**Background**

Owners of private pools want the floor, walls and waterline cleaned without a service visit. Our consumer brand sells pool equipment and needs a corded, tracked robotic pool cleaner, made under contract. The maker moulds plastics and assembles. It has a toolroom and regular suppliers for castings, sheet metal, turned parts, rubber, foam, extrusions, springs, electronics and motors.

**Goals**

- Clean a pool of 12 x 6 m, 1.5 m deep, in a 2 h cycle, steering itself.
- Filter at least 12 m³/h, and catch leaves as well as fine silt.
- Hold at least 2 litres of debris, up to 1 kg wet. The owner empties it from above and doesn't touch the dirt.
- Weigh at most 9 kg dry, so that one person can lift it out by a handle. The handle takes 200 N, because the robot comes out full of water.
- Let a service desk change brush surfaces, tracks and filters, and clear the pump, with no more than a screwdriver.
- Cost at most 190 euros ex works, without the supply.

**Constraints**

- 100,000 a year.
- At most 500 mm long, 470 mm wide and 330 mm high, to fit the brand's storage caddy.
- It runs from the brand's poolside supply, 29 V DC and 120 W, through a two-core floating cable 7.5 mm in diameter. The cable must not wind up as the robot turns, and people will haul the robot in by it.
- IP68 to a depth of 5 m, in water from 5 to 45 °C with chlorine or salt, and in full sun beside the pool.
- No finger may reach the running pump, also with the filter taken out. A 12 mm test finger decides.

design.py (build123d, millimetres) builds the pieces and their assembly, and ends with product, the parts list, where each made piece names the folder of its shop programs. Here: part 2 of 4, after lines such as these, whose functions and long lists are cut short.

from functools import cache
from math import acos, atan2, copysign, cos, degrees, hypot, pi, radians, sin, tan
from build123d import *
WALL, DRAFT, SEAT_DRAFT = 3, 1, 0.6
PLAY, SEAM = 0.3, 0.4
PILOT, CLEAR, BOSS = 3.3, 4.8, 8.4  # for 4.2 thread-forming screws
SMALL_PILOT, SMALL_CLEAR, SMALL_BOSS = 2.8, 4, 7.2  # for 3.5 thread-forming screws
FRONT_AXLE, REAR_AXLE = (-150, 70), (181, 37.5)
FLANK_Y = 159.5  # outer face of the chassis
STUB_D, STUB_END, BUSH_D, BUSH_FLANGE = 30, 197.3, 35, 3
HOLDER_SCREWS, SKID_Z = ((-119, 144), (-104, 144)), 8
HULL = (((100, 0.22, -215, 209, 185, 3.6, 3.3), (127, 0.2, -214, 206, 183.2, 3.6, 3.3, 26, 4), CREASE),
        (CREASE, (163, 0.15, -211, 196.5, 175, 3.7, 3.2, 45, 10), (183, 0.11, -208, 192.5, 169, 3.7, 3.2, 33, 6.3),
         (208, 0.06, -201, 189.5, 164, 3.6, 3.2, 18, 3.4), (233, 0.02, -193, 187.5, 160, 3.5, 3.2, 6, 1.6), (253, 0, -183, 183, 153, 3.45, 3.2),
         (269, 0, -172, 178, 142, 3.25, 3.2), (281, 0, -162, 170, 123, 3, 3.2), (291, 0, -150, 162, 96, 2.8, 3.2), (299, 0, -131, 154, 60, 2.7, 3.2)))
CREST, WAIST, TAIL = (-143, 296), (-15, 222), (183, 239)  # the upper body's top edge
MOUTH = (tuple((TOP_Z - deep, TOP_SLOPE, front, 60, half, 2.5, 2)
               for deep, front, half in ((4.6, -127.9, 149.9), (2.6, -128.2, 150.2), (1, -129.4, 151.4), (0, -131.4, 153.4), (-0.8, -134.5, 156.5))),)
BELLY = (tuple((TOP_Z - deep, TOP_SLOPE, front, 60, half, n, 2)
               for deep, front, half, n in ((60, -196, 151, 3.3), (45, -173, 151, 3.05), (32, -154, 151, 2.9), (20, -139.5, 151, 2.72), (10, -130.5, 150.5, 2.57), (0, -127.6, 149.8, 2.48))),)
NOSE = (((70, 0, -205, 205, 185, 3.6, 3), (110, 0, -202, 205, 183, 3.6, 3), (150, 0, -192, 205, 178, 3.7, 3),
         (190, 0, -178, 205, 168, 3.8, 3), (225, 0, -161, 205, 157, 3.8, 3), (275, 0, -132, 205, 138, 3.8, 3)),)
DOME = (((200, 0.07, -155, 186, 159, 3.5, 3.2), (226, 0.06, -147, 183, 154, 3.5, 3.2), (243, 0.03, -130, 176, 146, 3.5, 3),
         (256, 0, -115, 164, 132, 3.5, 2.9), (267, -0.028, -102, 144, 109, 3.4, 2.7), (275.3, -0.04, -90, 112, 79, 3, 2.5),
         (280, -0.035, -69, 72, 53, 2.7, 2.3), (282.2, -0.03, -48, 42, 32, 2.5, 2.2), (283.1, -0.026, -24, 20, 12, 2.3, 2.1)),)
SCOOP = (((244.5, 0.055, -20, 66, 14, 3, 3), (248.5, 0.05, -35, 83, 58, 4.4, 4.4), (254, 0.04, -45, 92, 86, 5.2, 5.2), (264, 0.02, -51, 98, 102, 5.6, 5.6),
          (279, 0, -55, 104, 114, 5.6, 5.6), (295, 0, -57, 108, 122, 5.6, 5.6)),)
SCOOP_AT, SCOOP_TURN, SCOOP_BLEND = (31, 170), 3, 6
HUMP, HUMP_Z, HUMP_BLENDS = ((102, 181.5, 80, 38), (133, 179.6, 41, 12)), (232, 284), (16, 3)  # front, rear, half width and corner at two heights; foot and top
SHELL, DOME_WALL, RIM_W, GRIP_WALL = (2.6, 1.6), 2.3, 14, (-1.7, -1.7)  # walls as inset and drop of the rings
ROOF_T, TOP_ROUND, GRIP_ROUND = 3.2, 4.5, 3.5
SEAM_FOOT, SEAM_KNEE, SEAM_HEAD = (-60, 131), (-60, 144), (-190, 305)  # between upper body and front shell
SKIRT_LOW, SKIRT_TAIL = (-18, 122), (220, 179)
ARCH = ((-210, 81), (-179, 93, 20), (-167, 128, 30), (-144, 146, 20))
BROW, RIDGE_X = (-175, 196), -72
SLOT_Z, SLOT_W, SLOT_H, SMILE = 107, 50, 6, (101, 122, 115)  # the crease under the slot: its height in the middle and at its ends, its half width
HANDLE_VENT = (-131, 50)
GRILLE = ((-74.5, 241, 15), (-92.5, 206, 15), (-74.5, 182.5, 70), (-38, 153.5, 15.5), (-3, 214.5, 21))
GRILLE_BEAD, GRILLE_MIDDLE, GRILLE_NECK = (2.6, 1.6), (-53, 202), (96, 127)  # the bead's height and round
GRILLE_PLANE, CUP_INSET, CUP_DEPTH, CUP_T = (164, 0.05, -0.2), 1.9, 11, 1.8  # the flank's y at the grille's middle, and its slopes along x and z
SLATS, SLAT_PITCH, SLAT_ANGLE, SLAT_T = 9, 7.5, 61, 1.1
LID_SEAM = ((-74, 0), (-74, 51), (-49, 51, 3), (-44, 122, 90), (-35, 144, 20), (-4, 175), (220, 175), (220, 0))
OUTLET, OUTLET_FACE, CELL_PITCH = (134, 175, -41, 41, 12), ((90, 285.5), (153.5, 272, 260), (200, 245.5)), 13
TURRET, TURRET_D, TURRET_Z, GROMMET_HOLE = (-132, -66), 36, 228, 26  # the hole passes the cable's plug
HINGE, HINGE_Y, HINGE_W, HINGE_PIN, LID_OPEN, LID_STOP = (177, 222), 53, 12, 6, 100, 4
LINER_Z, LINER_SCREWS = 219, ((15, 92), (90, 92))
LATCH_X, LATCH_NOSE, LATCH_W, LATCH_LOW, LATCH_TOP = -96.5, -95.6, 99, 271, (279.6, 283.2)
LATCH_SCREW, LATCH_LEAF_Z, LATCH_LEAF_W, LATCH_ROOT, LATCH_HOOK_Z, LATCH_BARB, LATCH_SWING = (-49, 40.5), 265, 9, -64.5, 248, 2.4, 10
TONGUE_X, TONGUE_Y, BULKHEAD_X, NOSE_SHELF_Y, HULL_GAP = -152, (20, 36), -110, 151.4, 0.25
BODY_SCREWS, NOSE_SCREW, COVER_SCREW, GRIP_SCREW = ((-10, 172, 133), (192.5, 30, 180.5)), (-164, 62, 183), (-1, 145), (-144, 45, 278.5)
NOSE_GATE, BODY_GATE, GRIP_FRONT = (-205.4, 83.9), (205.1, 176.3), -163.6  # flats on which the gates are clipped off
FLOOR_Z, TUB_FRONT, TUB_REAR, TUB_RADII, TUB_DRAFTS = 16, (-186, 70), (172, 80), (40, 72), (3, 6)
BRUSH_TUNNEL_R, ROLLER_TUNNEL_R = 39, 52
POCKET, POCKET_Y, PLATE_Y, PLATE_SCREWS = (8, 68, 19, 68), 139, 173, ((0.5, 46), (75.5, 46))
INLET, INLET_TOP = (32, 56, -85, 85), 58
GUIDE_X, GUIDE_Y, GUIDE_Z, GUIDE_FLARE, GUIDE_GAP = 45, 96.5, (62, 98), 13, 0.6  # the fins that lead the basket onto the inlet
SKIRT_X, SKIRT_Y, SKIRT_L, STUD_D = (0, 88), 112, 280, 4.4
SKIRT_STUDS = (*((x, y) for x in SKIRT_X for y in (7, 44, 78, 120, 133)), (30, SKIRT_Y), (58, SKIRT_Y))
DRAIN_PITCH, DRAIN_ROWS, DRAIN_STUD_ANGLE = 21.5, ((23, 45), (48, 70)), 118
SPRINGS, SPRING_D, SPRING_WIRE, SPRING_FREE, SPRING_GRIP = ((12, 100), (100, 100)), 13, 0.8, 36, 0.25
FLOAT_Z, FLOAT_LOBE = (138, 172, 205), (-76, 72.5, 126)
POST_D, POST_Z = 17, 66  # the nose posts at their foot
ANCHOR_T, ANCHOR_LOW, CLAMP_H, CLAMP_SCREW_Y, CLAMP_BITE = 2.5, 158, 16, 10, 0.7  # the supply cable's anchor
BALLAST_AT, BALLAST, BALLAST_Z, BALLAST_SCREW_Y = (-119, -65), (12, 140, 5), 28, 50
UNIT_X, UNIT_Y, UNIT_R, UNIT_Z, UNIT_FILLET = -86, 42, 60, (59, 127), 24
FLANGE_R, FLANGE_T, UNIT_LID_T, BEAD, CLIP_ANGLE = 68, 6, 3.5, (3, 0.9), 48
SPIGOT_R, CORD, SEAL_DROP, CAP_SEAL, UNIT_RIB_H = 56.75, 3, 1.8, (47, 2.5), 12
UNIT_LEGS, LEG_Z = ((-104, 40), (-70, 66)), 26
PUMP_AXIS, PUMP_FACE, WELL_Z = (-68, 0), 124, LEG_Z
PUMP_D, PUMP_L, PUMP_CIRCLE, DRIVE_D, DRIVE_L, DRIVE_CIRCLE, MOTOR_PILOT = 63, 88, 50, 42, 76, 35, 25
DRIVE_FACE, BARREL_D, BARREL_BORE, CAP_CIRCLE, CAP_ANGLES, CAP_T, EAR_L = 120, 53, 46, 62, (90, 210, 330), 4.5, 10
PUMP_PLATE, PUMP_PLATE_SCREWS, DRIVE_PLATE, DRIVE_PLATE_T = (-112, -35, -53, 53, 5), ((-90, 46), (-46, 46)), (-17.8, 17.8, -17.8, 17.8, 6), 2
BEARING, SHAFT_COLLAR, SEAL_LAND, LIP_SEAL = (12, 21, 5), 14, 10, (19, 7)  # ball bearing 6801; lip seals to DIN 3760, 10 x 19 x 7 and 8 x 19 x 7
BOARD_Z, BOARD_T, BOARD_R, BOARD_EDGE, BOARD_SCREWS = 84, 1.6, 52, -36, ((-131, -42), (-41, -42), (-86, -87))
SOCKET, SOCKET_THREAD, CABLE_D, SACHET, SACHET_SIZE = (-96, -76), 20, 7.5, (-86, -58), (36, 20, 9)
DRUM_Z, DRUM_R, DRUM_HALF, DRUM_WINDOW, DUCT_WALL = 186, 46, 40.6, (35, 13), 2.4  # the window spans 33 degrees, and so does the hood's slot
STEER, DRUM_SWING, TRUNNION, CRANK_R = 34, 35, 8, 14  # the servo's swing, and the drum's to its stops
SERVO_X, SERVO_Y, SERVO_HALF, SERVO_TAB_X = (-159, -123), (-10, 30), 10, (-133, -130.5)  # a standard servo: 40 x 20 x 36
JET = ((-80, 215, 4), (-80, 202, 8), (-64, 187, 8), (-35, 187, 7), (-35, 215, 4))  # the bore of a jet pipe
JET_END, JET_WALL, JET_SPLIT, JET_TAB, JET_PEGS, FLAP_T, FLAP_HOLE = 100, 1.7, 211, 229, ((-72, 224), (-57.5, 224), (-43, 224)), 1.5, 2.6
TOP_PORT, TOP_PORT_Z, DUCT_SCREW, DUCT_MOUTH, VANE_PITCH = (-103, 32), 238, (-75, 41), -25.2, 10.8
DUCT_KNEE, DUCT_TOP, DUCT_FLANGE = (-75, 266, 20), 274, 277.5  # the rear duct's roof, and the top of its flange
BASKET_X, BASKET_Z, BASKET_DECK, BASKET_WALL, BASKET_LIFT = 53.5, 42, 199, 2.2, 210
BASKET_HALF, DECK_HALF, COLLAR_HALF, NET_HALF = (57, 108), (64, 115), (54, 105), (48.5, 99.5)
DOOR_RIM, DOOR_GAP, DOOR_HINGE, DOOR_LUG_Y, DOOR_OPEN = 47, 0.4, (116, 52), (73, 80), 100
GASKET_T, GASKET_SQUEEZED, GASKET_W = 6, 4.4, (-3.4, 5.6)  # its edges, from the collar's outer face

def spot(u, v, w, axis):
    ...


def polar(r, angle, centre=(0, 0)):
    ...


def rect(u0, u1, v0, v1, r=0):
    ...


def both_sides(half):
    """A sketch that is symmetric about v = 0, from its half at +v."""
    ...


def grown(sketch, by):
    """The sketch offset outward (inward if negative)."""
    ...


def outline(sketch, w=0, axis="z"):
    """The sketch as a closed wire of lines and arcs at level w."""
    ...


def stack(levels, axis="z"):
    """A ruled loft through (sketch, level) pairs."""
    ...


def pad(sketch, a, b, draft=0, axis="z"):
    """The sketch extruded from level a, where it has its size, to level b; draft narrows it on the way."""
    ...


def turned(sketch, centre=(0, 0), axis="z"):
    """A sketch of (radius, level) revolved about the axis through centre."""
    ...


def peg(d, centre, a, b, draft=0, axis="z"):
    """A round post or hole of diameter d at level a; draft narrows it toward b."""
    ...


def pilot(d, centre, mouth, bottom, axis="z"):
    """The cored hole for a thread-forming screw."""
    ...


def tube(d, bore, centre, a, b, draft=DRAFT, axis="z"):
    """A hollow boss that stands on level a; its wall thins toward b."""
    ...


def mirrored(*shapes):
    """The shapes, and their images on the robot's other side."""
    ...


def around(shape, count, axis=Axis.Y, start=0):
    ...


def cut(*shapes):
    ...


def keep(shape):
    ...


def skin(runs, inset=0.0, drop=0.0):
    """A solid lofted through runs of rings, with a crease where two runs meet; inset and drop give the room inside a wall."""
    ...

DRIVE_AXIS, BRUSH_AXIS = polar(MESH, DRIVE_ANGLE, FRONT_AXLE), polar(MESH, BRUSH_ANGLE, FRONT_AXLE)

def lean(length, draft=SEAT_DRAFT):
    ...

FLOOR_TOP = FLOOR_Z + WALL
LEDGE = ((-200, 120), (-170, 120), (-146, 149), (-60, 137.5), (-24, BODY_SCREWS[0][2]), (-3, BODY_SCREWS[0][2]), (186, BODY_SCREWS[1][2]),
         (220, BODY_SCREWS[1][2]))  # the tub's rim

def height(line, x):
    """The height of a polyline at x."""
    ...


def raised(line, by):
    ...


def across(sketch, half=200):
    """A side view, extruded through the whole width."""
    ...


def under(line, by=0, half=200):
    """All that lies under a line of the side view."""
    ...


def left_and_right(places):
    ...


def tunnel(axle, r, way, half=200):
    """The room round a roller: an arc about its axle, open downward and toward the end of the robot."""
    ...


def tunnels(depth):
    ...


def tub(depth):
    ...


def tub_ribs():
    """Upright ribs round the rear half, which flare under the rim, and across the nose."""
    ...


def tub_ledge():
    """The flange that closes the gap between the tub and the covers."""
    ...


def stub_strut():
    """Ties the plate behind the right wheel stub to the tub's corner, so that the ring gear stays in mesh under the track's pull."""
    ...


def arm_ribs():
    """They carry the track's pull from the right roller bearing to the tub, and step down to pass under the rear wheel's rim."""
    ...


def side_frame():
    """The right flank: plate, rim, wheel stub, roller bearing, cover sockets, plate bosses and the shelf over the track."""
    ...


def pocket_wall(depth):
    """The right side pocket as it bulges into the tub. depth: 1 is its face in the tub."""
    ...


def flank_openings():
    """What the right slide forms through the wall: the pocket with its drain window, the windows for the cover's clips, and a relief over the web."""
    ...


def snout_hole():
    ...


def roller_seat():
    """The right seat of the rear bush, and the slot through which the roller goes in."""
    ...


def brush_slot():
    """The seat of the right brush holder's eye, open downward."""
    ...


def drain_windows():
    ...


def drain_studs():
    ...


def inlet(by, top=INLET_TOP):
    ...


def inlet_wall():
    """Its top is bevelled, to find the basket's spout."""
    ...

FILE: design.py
def basket_guides():
    """Eight flared fins of T section, two at each corner post of the basket."""
    (knee, top), deep = GUIDE_Z, GUIDE_FLARE + 5

    def section(z, flare):
        more = lean(top - z, 0.55)
        fin = [(flare + lean(z - BASKET_Z, 0.55), 0.7 + more), (deep - 1.4 - more, 0.7 + more), (deep - 1.4 - more, 4 + more), (deep + more, 4 + more)]
        return both_sides(fin), z

    guide = stack([section(FLOOR_TOP, 0), section(knee, 0), section(top, GUIDE_FLARE)])
    x, y = (half + DOOR_GAP + BASKET_WALL + GUIDE_GAP for half in BASKET_HALF)
    places = [(way * x, GUIDE_Y, 90 - 90 * way) for way in (1, -1)] + [(way * GUIDE_X, y, 90) for way in (1, -1)]
    return mirrored(*(Pos(BASKET_X + u, v) * Rot(0, 0, turn) * guide for u, v, turn in places))


def nose_posts():
    """The cable's anchor lies on the left one, under the front shell's boss."""
    x, y, z = NOSE_SCREW
    return [(x, y, z), (x, -y, z - ANCHOR_T)]


def hollow_posts(depth):
    """Posts that are cored from below, where their screws go in. depth: 0 is the core, 1 the outside."""
    return [peg(POST_D - (1 - depth) * 5.2, p[:2], POST_Z, p[2] - (1 - depth) * WALL, SEAT_DRAFT) for p in nose_posts()] + [
        peg(10 + depth * 5.2, p, FLOOR_Z, LEG_Z - (1 - depth) * WALL, DRAFT) for p in left_and_right(UNIT_LEGS)]


def post_flat(by=0):
    """The flat at the top of the left nose post, which clocks the anchor."""
    x, y, z = nose_posts()[1]
    return pad(rect(x + 6.2 + by, x + 12, y - 8, y + 8), z - WALL + by, z + 1)


def spring_post(at):
    """Its foot grips a spring; its top is the basket's seat, on which a full filter's suction bears."""
    r, top = SPRING_D / 2 - SPRING_WIRE + SPRING_GRIP / 2, BASKET_Z
    return turned([(2.8, FLOOR_TOP), (r, FLOOR_TOP), (r - 0.03, FLOOR_TOP + 3), (r - 0.7, FLOOR_TOP + 5), (r - 0.9, top), (3.05, top)], at)


def ballast_screws():
    return [(BALLAST_AT[0], BALLAST_AT[1] + way * BALLAST_SCREW_Y) for way in (1, -1)]


def make_chassis():
    """Tub with two roller tunnels, both side frames, inlet, drain window and the seats of all that it carries."""
    brush_tunnel, roller_tunnel = tunnels(0)
    small_bosses = ballast_screws()
    with BuildPart() as chassis:
        add(tub(0) & under(LEDGE))
        add([*tub_ledge(), *mirrored(*side_frame(), stub_strut())])
        cut(tub(1).cut(*mirrored(pocket_wall(1))))
        hump_ribs = [pad(rect(110, TUB_REAR[0] - 0.5, k * DRAIN_PITCH - 1.5, k * DRAIN_PITCH + 1.5), FLOOR_TOP, 100, 0.55) for k in range(-3, 4)]
        add([(rib & tunnel(REAR_AXLE, ROLLER_TUNNEL_R + 7, 1)) - roller_tunnel for rib in hump_ribs])
        add([guide - tunnel(REAR_AXLE, ROLLER_TUNNEL_R + 1, 1) for guide in basket_guides()])
        add([inlet_wall(), *(post - brush_tunnel for post in hollow_posts(1)), *(spring_post(p) for p in left_and_right(SPRINGS)),
             *(peg(BOSS, p, FLOOR_TOP, FLOOR_Z + 16, DRAFT) for p in left_and_right(HOLDER_SCREWS)),
             *(peg(SMALL_BOSS, p, FLOOR_TOP, BALLAST_Z, DRAFT) for p in small_bosses)])
        cut(inlet(0, INLET_TOP + 1), *hollow_posts(0), post_flat(), snout_hole(), *mirrored(*flank_openings()), *drain_windows())

        # Wheel and roller seats
        add(mirrored(*arm_ribs()))
        lug_slot = pad(rect(10.5, 16, -1.6, 1.6), STUB_END, STUB_END - 8.4, SEAT_DRAFT, "y").translate(spot(*FRONT_AXLE, 0, "y"))
        plate_pilots = [pilot(SMALL_PILOT, at, PLATE_Y, FLANK_Y, axis="y") for at in PLATE_SCREWS]
        cut(*mirrored(*roller_seat(), lug_slot, pilot(PILOT, FRONT_AXLE, STUB_END, FLANK_Y + 1, axis="y"), *plate_pilots, brush_slot()))

        # Screw holes, stud holes, drain grids, and a gap in the shelf for the driver
        grid = [(POCKET[0] + 9 + 6 * i, y) for i in range(8) for y in (145, 151, 172, 178, 184, 190)]
        cut(*(peg(CLEAR, p[:2], p[2] - 5, p[2] + 1) for p in (*nose_posts(), *left_and_right([*BODY_SCREWS, *((*leg, LEG_Z) for leg in UNIT_LEGS)]))),
            *(peg(9.4, p[:2], p[2] - WALL - 1, p[2] - WALL) for p in left_and_right(BODY_SCREWS[1:])),
            *(pilot(PILOT, p, FLOOR_Z, FLOOR_Z + 14) for p in left_and_right(HOLDER_SCREWS)),
            *(pilot(SMALL_PILOT, p, BALLAST_Z, FLOOR_TOP - 0.5) for p in small_bosses),
            *(peg(STUD_D, p, FLOOR_Z, FLOOR_TOP) for p in left_and_right(SKIRT_STUDS)), *(peg(STUD_D, p, 78, 92) for p in drain_studs()),
            *(pad(rect(x - 2, x + 2, y - 2, y + 2), 12, 21, DRAFT) for x, y in left_and_right(grid)),
            *mirrored(pad(rect(BODY_SCREWS[0][0] - 6, BODY_SCREWS[0][0] + 6, 164, 210, 4), 12, 18, DRAFT)))
        add(tub_ribs())
    return chassis.part


def flap_eye():
    return POCKET[0] + 4, POCKET[3] - 5.5


def make_side_plate(side=1):
    """Closes a side pocket, and carries the peg on which its flap hangs."""
    x0, x1, z0, z1 = POCKET
    face = rect(x0 - 2.2, x1 + 2.2, z0 - 1.6, z1 + 2.2, 3)
    (left, z), (right, _) = PLATE_SCREWS
    with BuildPart() as plate:
        add([pad(face, PLATE_Y + 2.5, FLANK_Y, SEAT_DRAFT, "y"),
             pad(rect(left - 4.5, right + 4.5, z - 4.5, z + 4.5, 4.4), PLATE_Y, PLATE_Y + 2.5, axis="y")])
        cut(pad(grown(face, -2.2), FLANK_Y, PLATE_Y, SEAT_DRAFT, "y"),
            *(peg(SMALL_CLEAR, at, PLATE_Y - 1, PLATE_Y + 3, axis="y") for at in PLATE_SCREWS))
        add([peg(5, flap_eye(), PLATE_Y, FLANK_Y, DRAFT, "y"), peg(3.4, flap_eye(), FLANK_Y, POCKET_Y + 1, SEAT_DRAFT, "y")])
        if side < 0:
            mirror(about=Plane.XZ, mode=Mode.REPLACE)
    return plate.part


def make_pocket_flap():
    """Hangs over the pocket's window: suction shuts it, trapped water opens it. z runs along its eye."""
    with BuildPart() as flap:
        with BuildSketch():
            Circle(3.3)
            with Locations((-3.6, 0)):
                Rectangle(1.2, 38, align=(Align.MIN, Align.MAX))
            Circle(1.5, mode=Mode.SUBTRACT)
        extrude(amount=9, both=True)
    return flap.part


def stud_head(at, z):
    return turned([(0, z), (3.2, z), (3.2, z + 1), (1.6, z + 3.2), (0, z + 3.2)], at)


def make_drain_flap():
    """Lies on the roller tunnel's barred window, held along its top edge by six plugs."""
    half = 4 * DRAIN_PITCH + 3
    tip = polar(ROLLER_TUNNEL_R + WALL, 180 - degrees(acos((REAR_AXLE[0] - drain_studs()[0][0]) / (ROLLER_TUNNEL_R + WALL))), REAR_AXLE)
    with BuildPart() as flap:
        add(tunnel(REAR_AXLE, ROLLER_TUNNEL_R, 1, half) & across(rect(100, tip[0] + 8, FLOOR_Z + 2, 100)))
        add([peg(STUD_D, at, 80, tip[1] + 1) for at in drain_studs()])
        add([peg(6.6, at, 83, tip[1] + 3.4, 3) - tunnel(REAR_AXLE, ROLLER_TUNNEL_R + WALL, 1) for at in drain_studs()])
        cut(tunnel(REAR_AXLE, ROLLER_TUNNEL_R - 1.5, 1))
    return flap.part


def make_skirt():
    """Slit rubber strips round the inlet, pulled through the floor by their studs."""
    low, base, pitch = 5, FLOOR_Z - 1.5, SKIRT_L / 10
    with BuildPart() as skirt:
        add([pad(rect(x - 4.5, x + 4.5, -SKIRT_L / 2, SKIRT_L / 2), base, FLOOR_Z) for x in SKIRT_X])
        add(mirrored(pad(rect(*SKIRT_X, SKIRT_Y - 4.5, SKIRT_Y + 4.5), base, FLOOR_Z)))
        add([pad(rect(x - 0.9, x + 0.9, k * pitch + 0.6, (k + 1) * pitch - 0.6), base, low, 1.5) for x in SKIRT_X for k in range(-5, 5)])
        add(mirrored(*(pad(rect(SKIRT_X[0] + 2.5 + k * pitch, SKIRT_X[0] + 1.3 + (k + 1) * pitch, SKIRT_Y - 0.9, SKIRT_Y + 0.9), base, low, 1.5)
                       for k in range(3))))
        add([part for at in left_and_right(SKIRT_STUDS) for part in (peg(STUD_D, at, FLOOR_Z, FLOOR_TOP), stud_head(at, FLOOR_TOP))])
    return skirt.part


def make_spring():
    """Its end coil grips its post, and it lifts the basket when the lid is opened. It stays in the chassis when the basket is taken out."""
    with BuildPart() as spring:
        add(tube(SPRING_D, SPRING_D - 2 * SPRING_WIRE, (0, 0), 0, BASKET_Z - FLOOR_TOP, 0))
    return spring.part


def make_ballast():
    """Trim weight, low in the nose, on the side away from the gear motor."""
    with BuildPart() as bar:
        Box(*BALLAST, align=(Align.CENTER, Align.CENTER, Align.MIN))
        with Locations((0, BALLAST_SCREW_Y), (0, -BALLAST_SCREW_Y)):
            Hole(SMALL_CLEAR / 2)
    return bar.part


def make_float():
    """Closed-cell block high in the nose, which rights the robot; its lobe carries the gear motor's side, its steps pass servo, jet pipe and anchor."""
    (x, y, _), (low, middle, top), (rear, inner, outer) = NOSE_SCREW, FLOAT_Z, FLOAT_LOBE
    front, back = x - 13, x + 22
    lobe = [(front, y - 20), (back, y - 20), (back, inner), (rear, inner, 8), (rear, outer, 8), (back, outer, 8), (front, outer - 35, 8)]
    with BuildPart() as block:
        add(pad(lobe, low, top, DRAFT) & skin(NOSE, 6, 4) & under(SHELF_LINE, -6))
        add(pad(rect(front + 1, back - 1, -y - 15, y, 9), low, middle, DRAFT))
        cut(pad(rect(SERVO_X[0] - 2, back, SERVO_Y[0] - 6, SERVO_Y[1] + 3, 3), low, top, -DRAFT))
        cut(pad(rect(rear - 11, 0, inner - 5, outer + 5), middle + 8, top, -DRAFT), pad(rect(front - 5, 0, -y - 20, 12 - y), ANCHOR_LOW, top, -DRAFT))
        cut(pad(rect(front - 5, x + 9, y - 9, y + 9, 4), middle, top, -DRAFT),
            *(peg(14.4, at, low, middle, SEAT_DRAFT) for at in left_and_right([(x, y)])))
    return block.part


def clamp_screws():
    return [(TURRET[1] + way * CLAMP_SCREW_Y, NOSE_SCREW[2]) for way in (1, -1)]


def cable_channel():
    """The cable's way through its clamp: flared at both ends, with three ridges that bite into the sheath."""
    r, half = CABLE_D / 2 - 0.1, CLAMP_H / 2
    ridges = [(r - bite, z + dz) for z in (-4, 0, 4) for bite, dz in ((0, -1.1), (CLAMP_BITE, -0.3), (CLAMP_BITE, 0.3), (0, 1.1))]
    return turned(raised([(0, -half - 1), (r + 1.4, -half - 1), (r, 1.5 - half), *ridges, (r, half - 1.5), (r + 1.4, half + 1), (0, half + 1)], NOSE_SCREW[2]), TURRET)


def make_cable_anchor():
    """Sleeves over the left nose post, and holds the supply cable under its grommet, so that a pull goes into the chassis and not into the plug."""
    (x, y, seat), (face, cable_y), top, half = nose_posts()[1], TURRET, NOSE_SCREW[2], CLAMP_SCREW_Y + 4
    bore = POST_D - 2 * lean(ANCHOR_LOW - POST_Z) + 0.2
    jaw = [(face + 2, cable_y - half), (face + 2, cable_y + half), (face - WALL, cable_y + half), (face - WALL, cable_y + 6), (face - 6.4, cable_y + 3),
           (face - 6.4, cable_y - 3), (face - WALL, cable_y - 6), (face - WALL, cable_y - half)]
    web = across([(x, top), (x, ANCHOR_LOW), (x + 10, ANCHOR_LOW), (face - 5, top - CLAMP_H / 2), (face - 5, top)])
    with BuildPart() as anchor:
        add([peg(bore + 5, (x, y), top, ANCHOR_LOW, SEAT_DRAFT), *(pad(jaw, top, top + way * CLAMP_H / 2, DRAFT) for way in (1, -1))])
        add(pad([(x, y - 9), (face - 1, cable_y - CLAMP_SCREW_Y), (face - 1, cable_y + CLAMP_SCREW_Y), (x, y + 9)], top, seat))
        add(web & pad(rect(x - 1, face, cable_y + 0.5, cable_y + 3.5), top, ANCHOR_LOW, SEAT_DRAFT))
        add([turned([(0, face - 14), (SMALL_BOSS / 2, face - 13.4), (SMALL_BOSS / 2, face), (0, face)], p, "x") for p in clamp_screws()])
        cut(pad(rect(face, face + 5, cable_y - 20, cable_y + 20), ANCHOR_LOW, top + CLAMP_H), cable_channel())
        cut(peg(bore, (x, y), ANCHOR_LOW, seat, SEAT_DRAFT) - post_flat(0.15), peg(bore + 2, (x, y), ANCHOR_LOW - 0.5, ANCHOR_LOW + 0.6, 45))
        cut(peg(CLEAR, (x, y), seat, top), *(pilot(SMALL_PILOT, p, face, face - 11.5, "x") for p in clamp_screws()))
    return anchor.part


def make_cable_saddle():
    """Closes the anchor's channel on the cable."""
    (face, y), z, half = TURRET, NOSE_SCREW[2], CLAMP_H / 2
    with BuildPart() as saddle:
        add(pad(rect(y - CLAMP_SCREW_Y - 4, y + CLAMP_SCREW_Y + 4, z - half, z + half, 3), face, face + WALL, DRAFT, "x"))
        add(peg(CABLE_D + 5, TURRET, z - half, z + half) & pad(rect(y - 8, y + 8, z - half, z + half), face, face + 7, DRAFT, "x"))
        cut(cable_channel(), *(peg(SMALL_CLEAR, p, face, face + WALL, axis="x") for p in clamp_screws()))
    return saddle.part


# ---------------------------------------------------------------- Covers
RIDGE = (RIDGE_X, height((CREST, WAIST), RIDGE_X))
TOP_EDGE = ((-200, height((CREST, WAIST), -200)), (*WAIST, 60), (*TAIL, 10), (200, TAIL[1] - 9), (230, TAIL[1] - 9))
LOW_EDGE = (SEAM_HEAD, (*SEAM_KNEE, 20), SEAM_FOOT, (*SKIRT_LOW, 60), SKIRT_TAIL)
SHELF_LINE = ((-215, height((BROW, RIDGE), -215)), RIDGE)
DOME_SEAT = (*SHELF_LINE, (*WAIST, 60), (150, height((WAIST, TAIL), 150)), (170, TAIL[1] + 0.1), (177, TAIL[1] + 1.2), (230, TAIL[1] + 1.2))  # the lid's rear edge swings over the tail
NOSE_TOP = (SHELF_LINE[0], (-40, height(SHELF_LINE, -40)))
COVER_SEAT_Z = 223.9  # the lowest place of the top edge


def over(line, by=0):
    """All that lies over a line of the side view."""
    return across([*raised(line, by), (line[-1][0], 400), (line[0][0], 400)], 210)


def behind_seam(by=0):
    """All that lies above the upper body's lower edge and behind its seam with the front shell."""
    return across(grown([*LOW_EDGE, (SKIRT_TAIL[0], 400), (SEAM_HEAD[0], 400)], by), 205)


def boss_to(at, z, ceiling, d=BOSS):
    """A boss that hangs from the inside of a shell down to z."""
    return peg(d + 2 * lean(300 - z), at[:2], 300, z, SEAT_DRAFT) & ceiling


def gate_land(at):
    x, z = at
    return across(rect(x - copysign(1.2, x), x, z - 1.2, z + 1.2), 5)


def mid_wall(rows):
    return skin(rows, SHELL[0] / 2, SHELL[1] / 2)


def hinge_notch(y):
    """Room for a hinge arm; the lid stops against its rear face."""
    def stop(z):
        return HINGE[0] + LID_STOP / cos(radians(LID_OPEN - 90)) + lean(z - HINGE[1], LID_OPEN - 90)
    return stack([(rect(160, stop(z), y - HINGE_W / 2 - 0.45 - lean(z - 228), y + HINGE_W / 2 + 0.45 + lean(z - 228)), z) for z in (228, 245)])


def grille_window():
    return pad(grown(GRILLE, 0.5 - CUP_INSET), 190, 140, SEAT_DRAFT, "y")


def handle_vent():
    """Lets the air out of the hollow handle."""
    x, y = HANDLE_VENT
    return pad(rect(x - 1.3, x + 1.3, y - 3, y + 3, 0.8), height(TOP_EDGE, x) + 2, height(TOP_EDGE, x) - 4.2, DRAFT)


def rim_opening():
    return skin((DOME[0][:-1],), RIM_W)


def hand_opening():
    """It runs out against the dome at the roots of the handle's arms."""
    return skin(MOUTH) & pad(both_sides([(-200, 160), (RIDGE_X - 32, 160), (RIDGE_X + 12, 120)]), 245, 320, -3)


def make_upper_body():
    """Flared band whose crease sweeps up round the grilles and fades into the handle; its rim carries cover and lid."""
    roof = mid_wall(HULL) & under(TOP_EDGE, -1.5)
    cover_screws, hinges = left_and_right([COVER_SCREW]), (HINGE_Y, -HINGE_Y)
    cheeks = [(y + way * HINGE_W / 2, way) for y in hinges for way in (1, -1)]
    with BuildPart() as body:
        add(skin(HULL) & under(TOP_EDGE))
        fillet([e for e in body.edges() if e.geom_type == GeomType.BSPLINE and abs((e @ 0.5).Z - height(TOP_EDGE, (e @ 0.5).X)) < 4], TOP_ROUND)
        keep(behind_seam())
        cut(skin(HULL, *SHELL) & under(TOP_EDGE, -ROOF_T))
        cut(rim_opening(), hand_opening())
        add([boss_to(p, p[2], roof) for p in left_and_right(BODY_SCREWS)] + [boss_to(p, p[2], roof, SMALL_BOSS) for p in left_and_right([GRIP_SCREW])]
            + [peg(SMALL_BOSS + 0.4, p, COVER_SEAT_Z - 1, COVER_SEAT_Z - 14, DRAFT) for p in cover_screws])
        add([pad(rect(HINGE[0] - 5.5, 195, y + way * 0.6, y + way * 3.2), TAIL[1] - 2, HINGE[1] - 6, SEAT_DRAFT) & roof for y, way in cheeks])
        add([pad(rect(HINGE[0] - 2.5, HINGE[0] + 2.5, y + way * 0.35, y + way * 2), HINGE[1], TAIL[1] - 2, SEAT_DRAFT) for y, way in cheeks])
        add(gate_land(BODY_GATE))
        cut(*mirrored(grille_window(), handle_vent()), *(hinge_notch(y) for y in hinges))
        add([peg(HINGE_PIN, HINGE, y - HINGE_W / 2 - 1.5, y + HINGE_W / 2 + 1.5, axis="y") & across(rect(HINGE[0] - 1.9, HINGE[0] + 1.9, 200, 240))
             for y in hinges])
        cut(*(pilot(PILOT, p[:2], p[2], p[2] + depth) for p, depth in zip(left_and_right(BODY_SCREWS), (27.5, 27.5, 17, 17))),
            *(pilot(SMALL_PILOT, p[:2], p[2], p[2] + 8) for p in left_and_right([GRIP_SCREW])),
            *(pilot(SMALL_PILOT, p, COVER_SEAT_Z + 1, COVER_SEAT_Z - 12) for p in cover_screws))
    return body.part


def grip_zone(by):
    """The side view of the handle's grip; by moves its front face in."""
    return (behind_seam(-by) & under(TOP_EDGE, -3.6)) & over(((-215, SHELF_LINE[0][1]), RIDGE), 8)


def make_handle_grip():
    """Closes the handle from below, with a round belly for the fingers."""
    screws = left_and_right([GRIP_SCREW])
    with BuildPart() as grip:
        add(skin(HULL, SHELL[0] + 0.4, SHELL[1] + 0.3) & grip_zone(0))
        cut(skin(BELLY))
        fillet([e for e in grip.edges(Select.NEW) if all(abs(p.Z - height((SEAM_HEAD, SEAM_KNEE), p.X)) < 0.1 for p in (e @ 0.3, e @ 0.7))], GRIP_ROUND)
        cut(behind_seam(-2.4) - skin(BELLY, *GRIP_WALL))
        add([peg(12, p[:2], p[2] - 16, p[2], DRAFT) - skin(BELLY, *(v / 2 for v in GRIP_WALL)) for p in screws])
        cut(across(rect(-200, GRIP_FRONT, 250, 280)))
        cut(*(peg(7.8, p[:2], p[2] - 18, p[2] - 2.5, DRAFT) for p in screws), *(peg(SMALL_CLEAR, p[:2], p[2] - 3, p[2] + 1) for p in screws),
            *(peg(SMALL_BOSS + 1.2, p[:2], p[2], p[2] + 15) for p in screws))
    return grip.part


def nose_smile():
    """The nose steps in along an arc under its slot, and the step fades out upward."""
    low, high, half = SMILE
    arc = Edge.make_three_point_arc((-215, -half, high), (-215, 0, low), (-215, half, high))
    top = Wire.make_polygon([arc @ 1, (-215, half, high + 9), (-215, -half, high + 9), arc @ 0], close=False)
    return Solid.extrude(Face(Wire([arc, *top.edges()])), (60, 0, 0)) - skin(NOSE).rotate(Axis((-200, 0, high - 2), (0, 1, 0)), -3.4)


def nose_slot():
    return pad(rect(-SLOT_W / 2, SLOT_W / 2, SLOT_Z - SLOT_H / 2, SLOT_Z + SLOT_H / 2, 2), -205, -194, DRAFT, "x")


def tongue_notch():
    return pad(rect(TONGUE_X - PLAY, -135, TONGUE_Y[0] - PLAY, TONGUE_Y[1] + PLAY), 204, 222, SEAT_DRAFT)


def nose_shelf_plan():
    """The drafted room under the rear part of the shelf."""
    return pad(rect(BULKHEAD_X + 0.5, -40, -NOSE_SHELF_Y, NOSE_SHELF_Y), 180, 280, SEAT_DRAFT)


def make_front_shell():
    """Domed nose with wheel arches. Its shelf runs back between the handle's arms, and with a bulkhead on each side shuts the hull under them."""
    inside_body = skin(HULL, SHELL[0] + HULL_GAP, SHELL[1] + HULL_GAP)
    tapered, leaning = ([(BULKHEAD_X + u, z) for u, z in ((0, 195), (2.4, 195), (top, 240), (0.5, 240))] for top in (1.9, 2.9))
    bulkhead = across(tapered).fuse(across(leaning) & nose_shelf_plan())
    with BuildPart() as nose:
        add(skin(NOSE) & under(NOSE_TOP))
        fillet([e for e in nose.edges() if e.geom_type == GeomType.BSPLINE and abs((e @ 0.5).Z - height(SHELF_LINE, (e @ 0.5).X)) < 0.1], 3)
        cut(behind_seam(SEAM) - (inside_body & across(rect(-220, BULKHEAD_X + 1.5, 190, 300))), under((*ARCH, SEAM_FOOT, (-40, 127)), half=210))
        add(bulkhead & inside_body & under(SHELF_LINE, -1))
        cut(skin(NOSE, *SHELL) & under(NOSE_TOP, -3.2))
        add(across(on_shelf([(BULKHEAD_X + 1, 0), (RIDGE_X - 3, 0), (RIDGE_X - 3, -3.2),
                             (BULKHEAD_X + 1, -3.2)])) & inside_body & nose_shelf_plan() & under(TOP_EDGE, -3.5))
        cut(skin(DOME, 7), nose_smile(), nose_slot(), peg(TURRET_D - 6, TURRET, 200, 240, DRAFT), *mirrored(tongue_notch()))
        add([gate_land(NOSE_GATE), *(boss_to(p, p[2], under(SHELF_LINE, -1.5)) for p in left_and_right([NOSE_SCREW]))])
        cut(*(pilot(PILOT, p[:2], p[2], p[2] + 15.5) for p in left_and_right([NOSE_SCREW])))
    return nose.part


def lid_plan(gap):
    """The seam between lid and impeller cover, moved out by gap."""
    return pad(grown(both_sides(LID_SEAM), gap), 215, 290, -0.55)


def latch_gap():
    return pad(rect(LATCH_X + 0.1, -60, -LID_SEAM[1][1] + 0.4, LID_SEAM[1][1] - 0.4, 1), 215, 290, -0.55)


def turret_scoop(t):
    return peg(TURRET_D + 2 + 2 * t, TURRET, TURRET_Z - t, 280, -12)


def cover_body(t):
    """The impeller cover, t inside its outer face: the dome with the cable's turret and the scoop behind it."""
    turret = peg(TURRET_D + 1 - 2 * t, TURRET, 200, TURRET_Z - t, DRAFT)
    return skin(DOME, t, t).fuse(turret) - turret_scoop(t)

def latch_catch():
    return rect(LATCH_ROOT - 5, LATCH_ROOT - 0.3, LATCH_W / 2 - 2.8, LID_SEAM[1][1] + 1.5)


def latch_stop():
    """The plan of the right lug on which the pressed latch lands, and the height of its top."""
    reach, up = LATCH_ROOT - LATCH_NOSE, LATCH_LOW - LATCH_LEAF_Z
    top = LATCH_LEAF_Z - reach * sin(radians(LATCH_SWING)) + up * cos(radians(LATCH_SWING))
    return rect(LATCH_X - 1.5, LATCH_X + 5.5, LATCH_W / 2 - 4, LID_SEAM[1][1] + 1.5), top


def on_shelf(corners):
    """A side view whose heights are measured from the front shell's shelf."""
    return [(x, height(SHELF_LINE, x) + z) for x, z in corners]


def cover_tongue():
    """The right one of two tongues that hook under the shelf, and hold the cover's front down."""
    x = TONGUE_X
    side = on_shelf([(x + 0.1, 0), (x + 3.4, 0), (x + 3.2, -6.6), (x - 4.8, -6.6), (x - 5, -4), (x - 3.5, -3.35), (x, -3.35)])
    return across(side) & pad(rect(x - 8, x + 8, *TONGUE_Y), 213, 195, SEAT_DRAFT)


def make_impeller_cover():
    """Front part of the dome, with the latch's catches and stops, two tongues, and a strap to a screw under each side of the lid."""
    strap = [(-52, 134), (-20, 137), (COVER_SCREW[0] + 5.5, 139, 4), (COVER_SCREW[0] + 5.5, 150, 4), (-12, 150), (-52, 148)]
    edge, (lug, lug_top) = LID_SEAM[1][1], latch_stop()
    with BuildPart() as cover:
        add(cover_body(0) & over(DOME_SEAT).fuse(pad(rect(TURRET[0] + 6, -100, TURRET[1] - 24, TURRET[1] + 24), TURRET_Z - 4, 250)))  # the scoop dips into the shelf's opening
        cut(cover_body(DOME_WALL))
        add(mirrored(pad(rect(LATCH_ROOT - 6.5, LATCH_ROOT + 5, edge, edge + 3.4), 285, LATCH_HOOK_Z, SEAT_DRAFT) & skin(DOME, 1, 1),
                     pad(rect(-60, -20, 134, 160), 260, 215, DRAFT) & lid_plan(2.8) & over(DOME_SEAT) & skin(DOME, 1, 1)))
        add(mirrored(pad(rect(LATCH_X - 3.4, LATCH_X + 6, LATCH_W / 2 - 4.5, edge + 3.4), 280, lug_top - 3, SEAT_DRAFT) & skin(DOME, 1, 1)))
        cut(lid_plan(0.2), latch_gap())
        add(mirrored(pad(latch_catch(), LATCH_HOOK_Z, LATCH_HOOK_Z + 3.5, DRAFT), pad(lug, lug_top - 3, lug_top), cover_tongue()))
        add(mirrored(pad(strap, 215, 260) & over(DOME_SEAT) & under(DOME_SEAT, 3.2) & lid_plan(1.5) & skin(DOME, 3, 3)))
        cut(peg(GROMMET_HOLE, TURRET, TURRET_Z - 4, TURRET_Z + 1),
            *(peg(d, p, z, 235) for p in left_and_right([COVER_SCREW]) for d, z in ((SMALL_CLEAR, 215), (7.4, COVER_SEAT_Z + 2.5))))
    return cover.part


def lid_scoop(t):
    return Pos(*SCOOP_AT) * Rot(0, 0, SCOOP_TURN) * skin(SCOOP, -t, t)


def lid_hump(t):
    """The swell that carries the top outlet, with its rounded crown."""
    with BuildPart() as hump:
        add(stack([(grown(rect(front, rear, -half, half, r), -1.1 * t), z) for (front, rear, half, r), z in zip(HUMP, HUMP_Z)]))
        keep(outlet_face(-1.07 * t))
        fillet(hump.edges(Select.NEW), max(HUMP_BLENDS[1] - t, 0.6))
    return hump.part


@cache
def lid_body(t):
    """The lid, t inside its outer face: the dome, the outlet's hump that swells out of it, and a scoop on each side that runs out into the hump's foot."""
    with BuildPart() as body:
        add(skin(DOME, t, t))
        add(lid_hump(t))
        fillet(body.edges(Select.NEW), HUMP_BLENDS[0] + t)
        cut(*mirrored(lid_scoop(t)))
        fillet(body.edges(Select.NEW), SCOOP_BLEND - t)
    return body.part


def outlet_face(by=0):
    return under(OUTLET_FACE, by)


LINER_FRONT = DUCT_MOUTH + 0.35


def make_lid():
    """Roofs the duct to the top outlet; a rib across it closes the joint with the rear duct."""
    roof = lid_body(DOME_WALL / 2)
    bosses = [(*p, LINER_Z + 15) for p in left_and_right(LINER_SCREWS)] + [(*p, LATCH_LEAF_Z + 1.7) for p in left_and_right([LATCH_SCREW])]
    with BuildPart() as lid:
        add(lid_body(0) & over(DOME_SEAT))
        keep(lid_plan(-0.2))
        cut(lid_body(DOME_WALL))
        add([boss_to(p, p[2], roof, SMALL_BOSS - 0.4) for p in bosses])
        add(pad(rect(LINER_FRONT + 0.3, LINER_FRONT + 2.1, 0.1 - OUTLET[3], OUTLET[3] - 0.1), 284, DUCT_TOP - DUCT_WALL, SEAT_DRAFT) & roof)  # laps the rear duct's flange
        cut(pad(rect(*OUTLET), 250, 290), *(pilot(SMALL_PILOT, p[:2], p[2], p[2] + depth) for p, depth in zip(bosses, (12.5,) * 4 + (9.5,) * 2)))
    return lid.part


def hinge_eye(side):
    """Keyhole: it lets go of the flatted pin only when the lid stands open."""
    way, a, b = LID_OPEN - 90, side * (HINGE_Y + HINGE_W / 2 + 0.1), side * (HINGE_Y - HINGE_W / 2 - 0.1)
    slot = [polar(v, way + 90, polar(u, way, HINGE)) for u, v, _ in rect(0, 6.5, -2.2, 2.2)]
    return [peg(HINGE_PIN + PLAY + 0.15, HINGE, a, b, SEAT_DRAFT, "y"), pad(slot, a, b, SEAT_DRAFT, "y")]


LINER_PLAN = both_sides([(LINER_FRONT + lean(14, 3), 128, 20), (150, 128, 60)])
LINER_RAMP = ((148, LINER_Z + 9), (185, LINER_Z + 32))
HINGE_ARM = [(149, LINER_Z + 3), (163, HINGE[1] + 0.5, 14), (HINGE[0], HINGE[1] - 3), (HINGE[0], HINGE[1] + LID_STOP), (158, HINGE[1] + LID_STOP, 8),
             (150.9, LINER_Z + 14), (149, LINER_Z + 14)]


def make_lid_liner():
    """Shuts the basket from above, forms the duct to the top outlet, and carries the hinge arms. Its sill and walls lap the chimney and the rear duct's flange."""
    t, wall_y, rim = DUCT_WALL, OUTLET[3], LINER_Z + 14
    screws = left_and_right(LINER_SCREWS)
    ceiling = lid_body(DOME_WALL + 0.12) - (pad(grown(rect(*OUTLET), 2.3), 240, 290) - outlet_face(-4.6))
    with BuildPart() as liner:
        add(pad(LINER_PLAN, LINER_Z, rim, -3))
        cut(pad(grown(LINER_PLAN, -t), LINER_Z + t, rim + 1, -3))
        above_ramp = over(((-30, rim), (LINER_FRONT + 1.5, rim), (LINER_FRONT + 1.8, LINER_Z + 1), (LINER_RAMP[0][0], LINER_Z + 1),
                           (LINER_RAMP[0][0] + 0.5, LINER_RAMP[0][1]), LINER_RAMP[1]))
        add([wall & above_ramp & ceiling for wall in mirrored(pad(rect(LINER_FRONT - 0.1, 190, wall_y - 0.5, wall_y + 2.5), LINER_Z + 1, 285, 0.55))])
        add([across([*LINER_RAMP, *raised(LINER_RAMP[::-1], 2.8)], wall_y + 1) & ceiling,
             pad(rect(LINER_FRONT, LINER_FRONT + t, -wall_y - 1, wall_y + 1), rim, TOP_PORT_Z, DRAFT)])
        lip = pad(basket_plan(COLLAR_HALF, GASKET_W[0]), LINER_Z, LINER_Z - 7.5, 8)
        add(lip - pad(basket_plan(COLLAR_HALF, GASKET_W[0] - t), LINER_Z, LINER_Z - 7.5, -DRAFT))
        add([peg(12.6, p, LINER_Z + 1, LINER_Z + 15, DRAFT) for p in screws])
        arm = across(HINGE_ARM).fuse(peg(HINGE_PIN + 5, HINGE, -70, 70, axis="y"))
        add(mirrored((arm & pad(rect(140, 190, HINGE_Y - HINGE_W / 2, HINGE_Y + HINGE_W / 2), HINGE[1] - 6, 240, SEAT_DRAFT)).cut(*hinge_eye(1))))
        cut(*mirrored(pad(rect(150.6, 166, HINGE_Y - HINGE_W / 2 + t, HINGE_Y + HINGE_W / 2 - t), HINGE[1] + LID_STOP, 240, -DRAFT)))
        cut(*(peg(8, p, LINER_Z, LINER_Z + 15 - t, DRAFT) for p in screws), *(peg(SMALL_CLEAR, p, LINER_Z, LINER_Z + 16) for p in screws))
    return liner.part


def make_basket_gasket():
    """Soft self-adhesive foam under the liner; the shut lid squeezes it by a quarter on the basket's collar."""
    with BuildPart() as gasket:
        with BuildSketch():
            add(Face(outline(basket_plan(COLLAR_HALF, GASKET_W[1]))))
            add(Face(outline(basket_plan(COLLAR_HALF, GASKET_W[0]))), mode=Mode.SUBTRACT)
        extrude(amount=GASKET_T)
    return gasket.part


def latch_leaf(front, low):
    """The right leaf's drafted width."""
    return pad(rect(front, -30, LATCH_SCREW[1] - LATCH_LEAF_W / 2, LATCH_SCREW[1] + LATCH_LEAF_W / 2), 272, low, SEAT_DRAFT)


def make_latch():
    """Press bar on two leaf springs that are screwed under the lid. Its barbs lie right under the leaves, so that a pull on the lid doesn't open it."""
    back, leaf, low, half = LID_SEAM[0][0] - 0.7, LATCH_LEAF_Z, LATCH_LOW, LATCH_W / 2
    bar = [(LATCH_NOSE, low), (back, low), (back - 0.2, LATCH_TOP[1], 1), (LATCH_X + 2.3, LATCH_TOP[0], 2.5)]
    tip, catch = LATCH_ROOT - LATCH_BARB, LATCH_HOOK_Z - 0.2
    hook = [(LATCH_X + 9, low), (LATCH_ROOT, catch + 6, 3), (LATCH_ROOT, catch), (tip, catch), (tip, catch - 1), (LATCH_ROOT + 0.6, catch - 7),
            (LATCH_ROOT + 6, catch - 7, 1.5), (LATCH_ROOT + 6, catch + 9, 8), (back, low)]
    eye = LATCH_SCREW[0]
    spring = [(back - 2.4, low + 1), (back - 2.3, leaf - 0.8), (eye + 5, leaf - 0.8), (eye + 5, leaf + 1.7), (eye - 5, leaf + 1.7),
              (eye - 5.5, leaf + 0.7), (back + 0.1, leaf + 0.7, 0.8), (back, low), (back - 1, low + 1)]
    hollow = [(LATCH_X + 3.3, low), (back - 2.3, low), (back - 2.5, LATCH_TOP[1] - 2.9), (LATCH_X + 4.1, LATCH_TOP[0] - 2.2)]
    with BuildPart() as latch:
        add(across(bar) & pad(rect(-110, -60, -half, half), low, 285, DRAFT))
        cut(across(hollow) & pad(rect(-110, -60, 2.6 - half, half - 2.6), low, 285, DRAFT))
        add(mirrored(across(hook) & pad([(half - 2.6, low), (half - 2.3, catch - 7), (half, catch - 7), (half, low)], -110, -40, axis="x"),
                     across(spring) & latch_leaf(-110, 260)))
        cut(*(peg(SMALL_CLEAR, p, leaf - 2, leaf + 3) for p in left_and_right([LATCH_SCREW])))
    return latch.part


def make_top_grille():
    """Honeycomb that goes into the lid from below; the liner holds it there."""
    inner, window, middle = -1.07 * DOME_WALL, rect(*OUTLET), (OUTLET[0] + OUTLET[1]) / 2
    opening = pad(grown(window, -3), 240, 290, -SEAT_DRAFT)
    centres = [(middle + (row - 1.5) * CELL_PITCH * cos(pi / 6), (k + row % 2 / 2) * CELL_PITCH) for row in range(4) for k in range(-3, 4 - row % 2)]
    cells = [pad([polar((CELL_PITCH - 1.8) / 2 / cos(pi / 6), 60 * k, at) for k in range(6)], 246, 280, -SEAT_DRAFT) for at in centres[1:6] + centres[7:]]
    with BuildPart() as grille:
        add(pad(window, 248, 280, SEAT_DRAFT) & outlet_face(1.2))
        add(pad(grown(window, 2), 245, 280) & outlet_face(inner))
        cut(outlet_face(inner - 2), opening - outlet_face(0.6))
        cut(*(cell & opening for cell in cells))
    return grille.part


def flank_y(body, x, z):
    return body.find_intersection_points(Axis((x, 200, z), (0, -1, 0)))[0][0].Y


def grille_barbs():
    """Two catches just inside the upper body's wall, on the edges that no slat stiffens.
    For each: the side view of its crest and foot, its level, and the room in front of it under the flange."""
    cup, barbs = grown(GRILLE, -CUP_INSET - 0.3), []
    for a, b, far in ((cup[0], cup[1], -200), (cup[3], cup[4], 100)):
        at, way = ((a[0] + b[0]) / 2, (a[1] + b[1]) / 2), degrees(atan2(b[1] - a[1], b[0] - a[0])) - 90
        crest, foot = ([polar(v, way + 90, polar(u, way, at)) for u, v, _ in rect(-1, out, -3, 3)] for out in (1.15, -0.3))
        level = min(flank_y(skin(HULL, *SHELL), *p) for p in crest[1:3]) - 0.15
        roof = [(flank_y(skin(HULL, -0.2), x, z), z) for x, z in (polar(v, way + 90, at) for v in (-4.5, 4.5))]
        barbs.append((crest, foot, level, pad([*roof, *((level - 0.4, z) for _, z in roof[::-1])], GRILLE_MIDDLE[0], far, axis="x")))
    return barbs


def on_grille(sketch, proud):
    """The sketch as a wire that lies along the flank, proud of it or sunk in it."""
    (y, along, up), (x, z) = GRILLE_PLANE, GRILLE_MIDDLE
    return outline(sketch, proud, "y").transform_geometry(Matrix([[1, 0, 0, 0], [along, 1, up, y - along * x - up * z], [0, 0, 1, 0]]))


def funnel(t):
    """The side grille's cup, and its flare down to the neck, t inside their outer face."""
    cup = grown(GRILLE, -CUP_INSET - t)
    return Solid.make_loft([outline(grown(JET, JET_WALL + 2.63 - t), GRILLE_NECK[1] + t / 2, "y"), on_grille(grown(cup, -lean(CUP_DEPTH)), t / 3 - CUP_DEPTH),
                            on_grille(grown(cup, lean(CUP_DEPTH)), CUP_DEPTH)], ruled=True)


def grille_bore():
    """The way through the grille's neck, up to the backs of the slats."""
    return pad(grown(JET, JET_WALL + 0.5), GRILLE_NECK[0], 170, SEAT_DRAFT, "y") & skin(HULL, 4)


def grille_slats():
    def strip(k, deep):
        middle, half = (k - SLATS // 2) * SLAT_PITCH, SLAT_T / 2 + lean(deep)
        return on_grille([polar(v, SLAT_ANGLE + 90, polar(u, SLAT_ANGLE, GRILLE_MIDDLE)) for u, v, _ in rect(-60, 60, middle - half, middle + half)], -deep)
    return [Solid.make_loft([strip(k, 45), strip(k, -5)], ruled=True) for k in range(SLATS)]


@cache
def make_side_grille():
    """Funnel with thin slanted slats in a round bead. It snaps into the upper body; its neck, open at the top, cradles the manifold's right pipe."""
    proud, round_r = GRILLE_BEAD
    face, mouth = skin(HULL, -proud), funnel(CUP_T / 2) & skin(HULL, -0.5)

    def brim(edges):
        return [e for e in edges if all(abs(p.Y - flank_y(face, p.X, p.Z)) < 0.01 for p in (e @ 0, e @ 1))]

    with BuildPart() as grille:
        add(Solid.make_loft([on_grille(grown(GRILLE, lean(deep, DRAFT)), -deep) for deep in (6, -8)], ruled=True) & face)
        fillet(brim(grille.edges()), round_r)
        cut(skin(HULL, -0.05), *(room for *_, room in grille_barbs()))
        add([funnel(0) & skin(HULL, -0.6), pad(grown(JET, JET_WALL + 2.63), *GRILLE_NECK[::-1], SEAT_DRAFT, "y")])
        cut(funnel(CUP_T))
        fillet(brim(grille.edges(Select.NEW)), round_r)
        add([slat & mouth for slat in grille_slats()])
        cut(grille_bore(), pad(rect(-100, 0, JET_SPLIT - 0.5, 240), GRILLE_NECK[0], JET_END + FLAP_T + PLAY, axis="y"))
        add([stack([(crest, level), (crest, level - 0.8), (foot, level - 6)], "y") for crest, foot, level, _ in grille_barbs()])
    return grille.part


def make_left_grille():
    with BuildPart() as grille:
        add(make_side_grille())
        mirror(about=Plane.XZ, mode=Mode.REPLACE)
    return grille.part


# ---------------------------------------------------------------- Motor unit
UNIT_TOP, DECK_Z = UNIT_Z[1] + UNIT_LID_T, DRUM_Z - DRUM_R * sin(radians(DRUM_SWING))
BRACKET_Z, GLAND_R = UNIT_TOP + UNIT_RIB_H, SPIGOT_R + 0.8 * CORD
CAP_SCREWS = [polar(CAP_CIRCLE / 2, angle, DRIVE_AXIS) for angle in CAP_ANGLES]


def four(circle, centre=(0, 0)):
    return [polar(circle / 2, 45 + 90 * k, centre) for k in range(4)]


def round_unit(section):
    """A sketch of (radius, z), or a face in that plane, swept round the motor unit's oval plan."""
    face = Pos(UNIT_X, UNIT_Y) * (section if isinstance(section, Face) else Face(outline(section, 0, "y")))
    end, side = Solid.revolve(face, 180, Axis((UNIT_X, UNIT_Y, 0), (0, 0, 1))), Solid.extrude(face, (0, -2 * UNIT_Y, 0))
    middle = Axis((UNIT_X, 0, 0), (0, 0, 1))
    return end.fuse(side, end.rotate(middle, 180), side.rotate(middle, 180)).solid()


def unit_body(t):
    """The housing's tub with the pump motor's well, t inside its outer face."""
    (low, top), well_r = UNIT_Z, PUMP_D / 2 + 2 * WALL - t
    body = round_unit([(0, low + t), (UNIT_R - t - lean(top - low), low + t, UNIT_FILLET - t), (UNIT_R - t, top), (0, top)])
    return body.fuse(turned([(0, WELL_Z + t), (well_r - lean(54), WELL_Z + t, 7 - t), (well_r, WELL_Z + 54), (0, WELL_Z + 54)], PUMP_AXIS))


def cap_ear_zone():
    return pad(rect(-160, -75, DRIVE_FACE - EAR_L, 200), 130, 55, SEAT_DRAFT)


def ear(r, reach, angle, centre):
    """A lug that reaches out from a round to a screw."""
    return [(*polar(v, angle + 90, polar(u, angle, centre)), c)
            for u, v, c in ((reach - 8, -r, 0), (reach + r, -r, r - 0.05), (reach + r, r, r - 0.05), (reach - 8, r, 0))]


def barrel_ribs():
    """They steady the gear motor, and their ends hold the corners of its plate in the nose cap."""
    ends = ((0.7, 0.8, DRIVE_FACE - DRIVE_PLATE_T - 0.1), (0.05, 1.4, DRIVE_FACE - DRIVE_L))
    rib = stack([(rect(DRIVE_D / 2 + gap, BARREL_BORE / 2 + 1, -half, half), y) for gap, half, y in ends], "y")
    return [r.translate(spot(*DRIVE_AXIS, 0, "y")) for r in around(rib, 4, start=45)]


def make_motor_housing():
    """Dry oval tub on four legs, with a flange and a bevelled gland for the seal, a well for the pump motor and a barrel for the gear motor."""
    top, root, step = UNIT_Z[1], DRIVE_FACE - DRIVE_L + 1, UNIT_Z[1] - SEAL_DROP - 1.3 * CORD
    bosses = [peg(SMALL_BOSS + 0.6, p, 88, DRIVE_FACE, SEAT_DRAFT, "y").fuse(pad(ear(2.3, CAP_CIRCLE / 2, angle, DRIVE_AXIS), 88, DRIVE_FACE, SEAT_DRAFT, "y"))
              for p, angle in zip(CAP_SCREWS, CAP_ANGLES)]
    with BuildPart() as housing:
        add(unit_body(0))
        add(round_unit([(UNIT_R - 1, top - FLANGE_T - 6), (UNIT_R + 1.3, top - FLANGE_T - 0.27), (FLANGE_R - 0.1, top - FLANGE_T), (FLANGE_R, top), (UNIT_R - 1, top)]))
        add(peg(BARREL_D + 2 * lean(DRIVE_FACE - root), DRIVE_AXIS, root, DRIVE_FACE, SEAT_DRAFT, "y"))
        add([bosses[0], *(boss & cap_ear_zone() for boss in bosses[1:]),
             *(peg(BOSS + 0.7, p, UNIT_Z[0] + 1, LEG_Z, SEAT_DRAFT) for p in left_and_right(UNIT_LEGS))])
        cut(unit_body(WALL))
        cut(peg(BARREL_BORE, DRIVE_AXIS, DRIVE_FACE, root, SEAT_DRAFT, "y").cut(*barrel_ribs()),
            peg(BARREL_BORE + 2.8, DRIVE_AXIS, DRIVE_FACE + 1, DRIVE_FACE - 1, 45, "y"))
        add([peg(SMALL_BOSS + 0.4, p, UNIT_Z[0], BOARD_Z, SEAT_DRAFT) & unit_body(WALL / 2) for p in BOARD_SCREWS])
        (x, y), (long, wide, _), levels = SACHET, SACHET_SIZE, (UNIT_Z[0] + WALL, UNIT_Z[0] + 12)
        pocket = rect(x - long / 2, x + long / 2, y - wide / 2, y + wide / 2, 3)
        add(pad(grown(pocket, 1.6), *levels, DRAFT) - pad(grown(pocket, -0.3), *levels, -SEAT_DRAFT))
        cut(round_unit([(SPIGOT_R - 2, step), (GLAND_R - 0.02, step), (GLAND_R + 0.03, top - SEAL_DROP), (GLAND_R + 0.7, top), (SPIGOT_R - 2, top)]))
        cut(*(pilot(PILOT, p, LEG_Z, UNIT_Z[0] - 1) for p in left_and_right(UNIT_LEGS)),
            *(pilot(SMALL_PILOT, p, BOARD_Z, BOARD_Z - 18) for p in BOARD_SCREWS),
            *(pilot(SMALL_PILOT, p, DRIVE_FACE, DRIVE_FACE - depth, axis="y") for p, depth in zip(CAP_SCREWS, (23, EAR_L, EAR_L))))
    return housing.part


def seal_seat(start, count, end):
    """The section of a seat for lip seals, from its shoulder to its bevelled mouth."""
    d, high = LIP_SEAL
    return [(d / 2 - 0.04, start), (d / 2 - 0.04, start + count * high), (d / 2 + 0.5, end), (0, end)]


def socket_hole(thread, at):
    """Its flat keeps the socket from turning with the plug's nut."""
    r = thread / 2 + 0.15
    return peg(2 * r, at, UNIT_Z[1], UNIT_TOP, SEAT_DRAFT) & pad(rect(at[0] - r - 1, at[0] + r - 1, at[1] - r - 1, at[1] + r + 1), UNIT_Z[1], UNIT_TOP, SEAT_DRAFT)


def lid_ribs():
    """Ribs against the water's pressure: across the oval, and out from the turret between the throat's vanes."""
    near = PUMP_PLATE_SCREWS[0][1]
    cross = [pad(rect(x0, -20, y - 1.3, y + 1.3), UNIT_TOP, BRACKET_Z, DRAFT) for x0, y in ((-150, near), (-150, -near), (-150, 70), (-80, -70))]
    spoke = pad(rect(PUMP_AXIS[0] + 11, PUMP_AXIS[0] + 100, -1.3, 1.3), UNIT_TOP, BRACKET_Z, DRAFT)
    spokes = [rib & pad(rect(-150, -20, -near, near), UNIT_TOP, BRACKET_Z) for rib in around(spoke, 10, Axis((*PUMP_AXIS, 0), (0, 0, 1)))]
    bounds = round_unit([(0, UNIT_TOP), (UNIT_R + 0.5, UNIT_TOP), (UNIT_R, UNIT_TOP + 4), (UNIT_R - 9, BRACKET_Z), (0, BRACKET_Z)])
    return [rib & bounds for rib in cross + spokes]
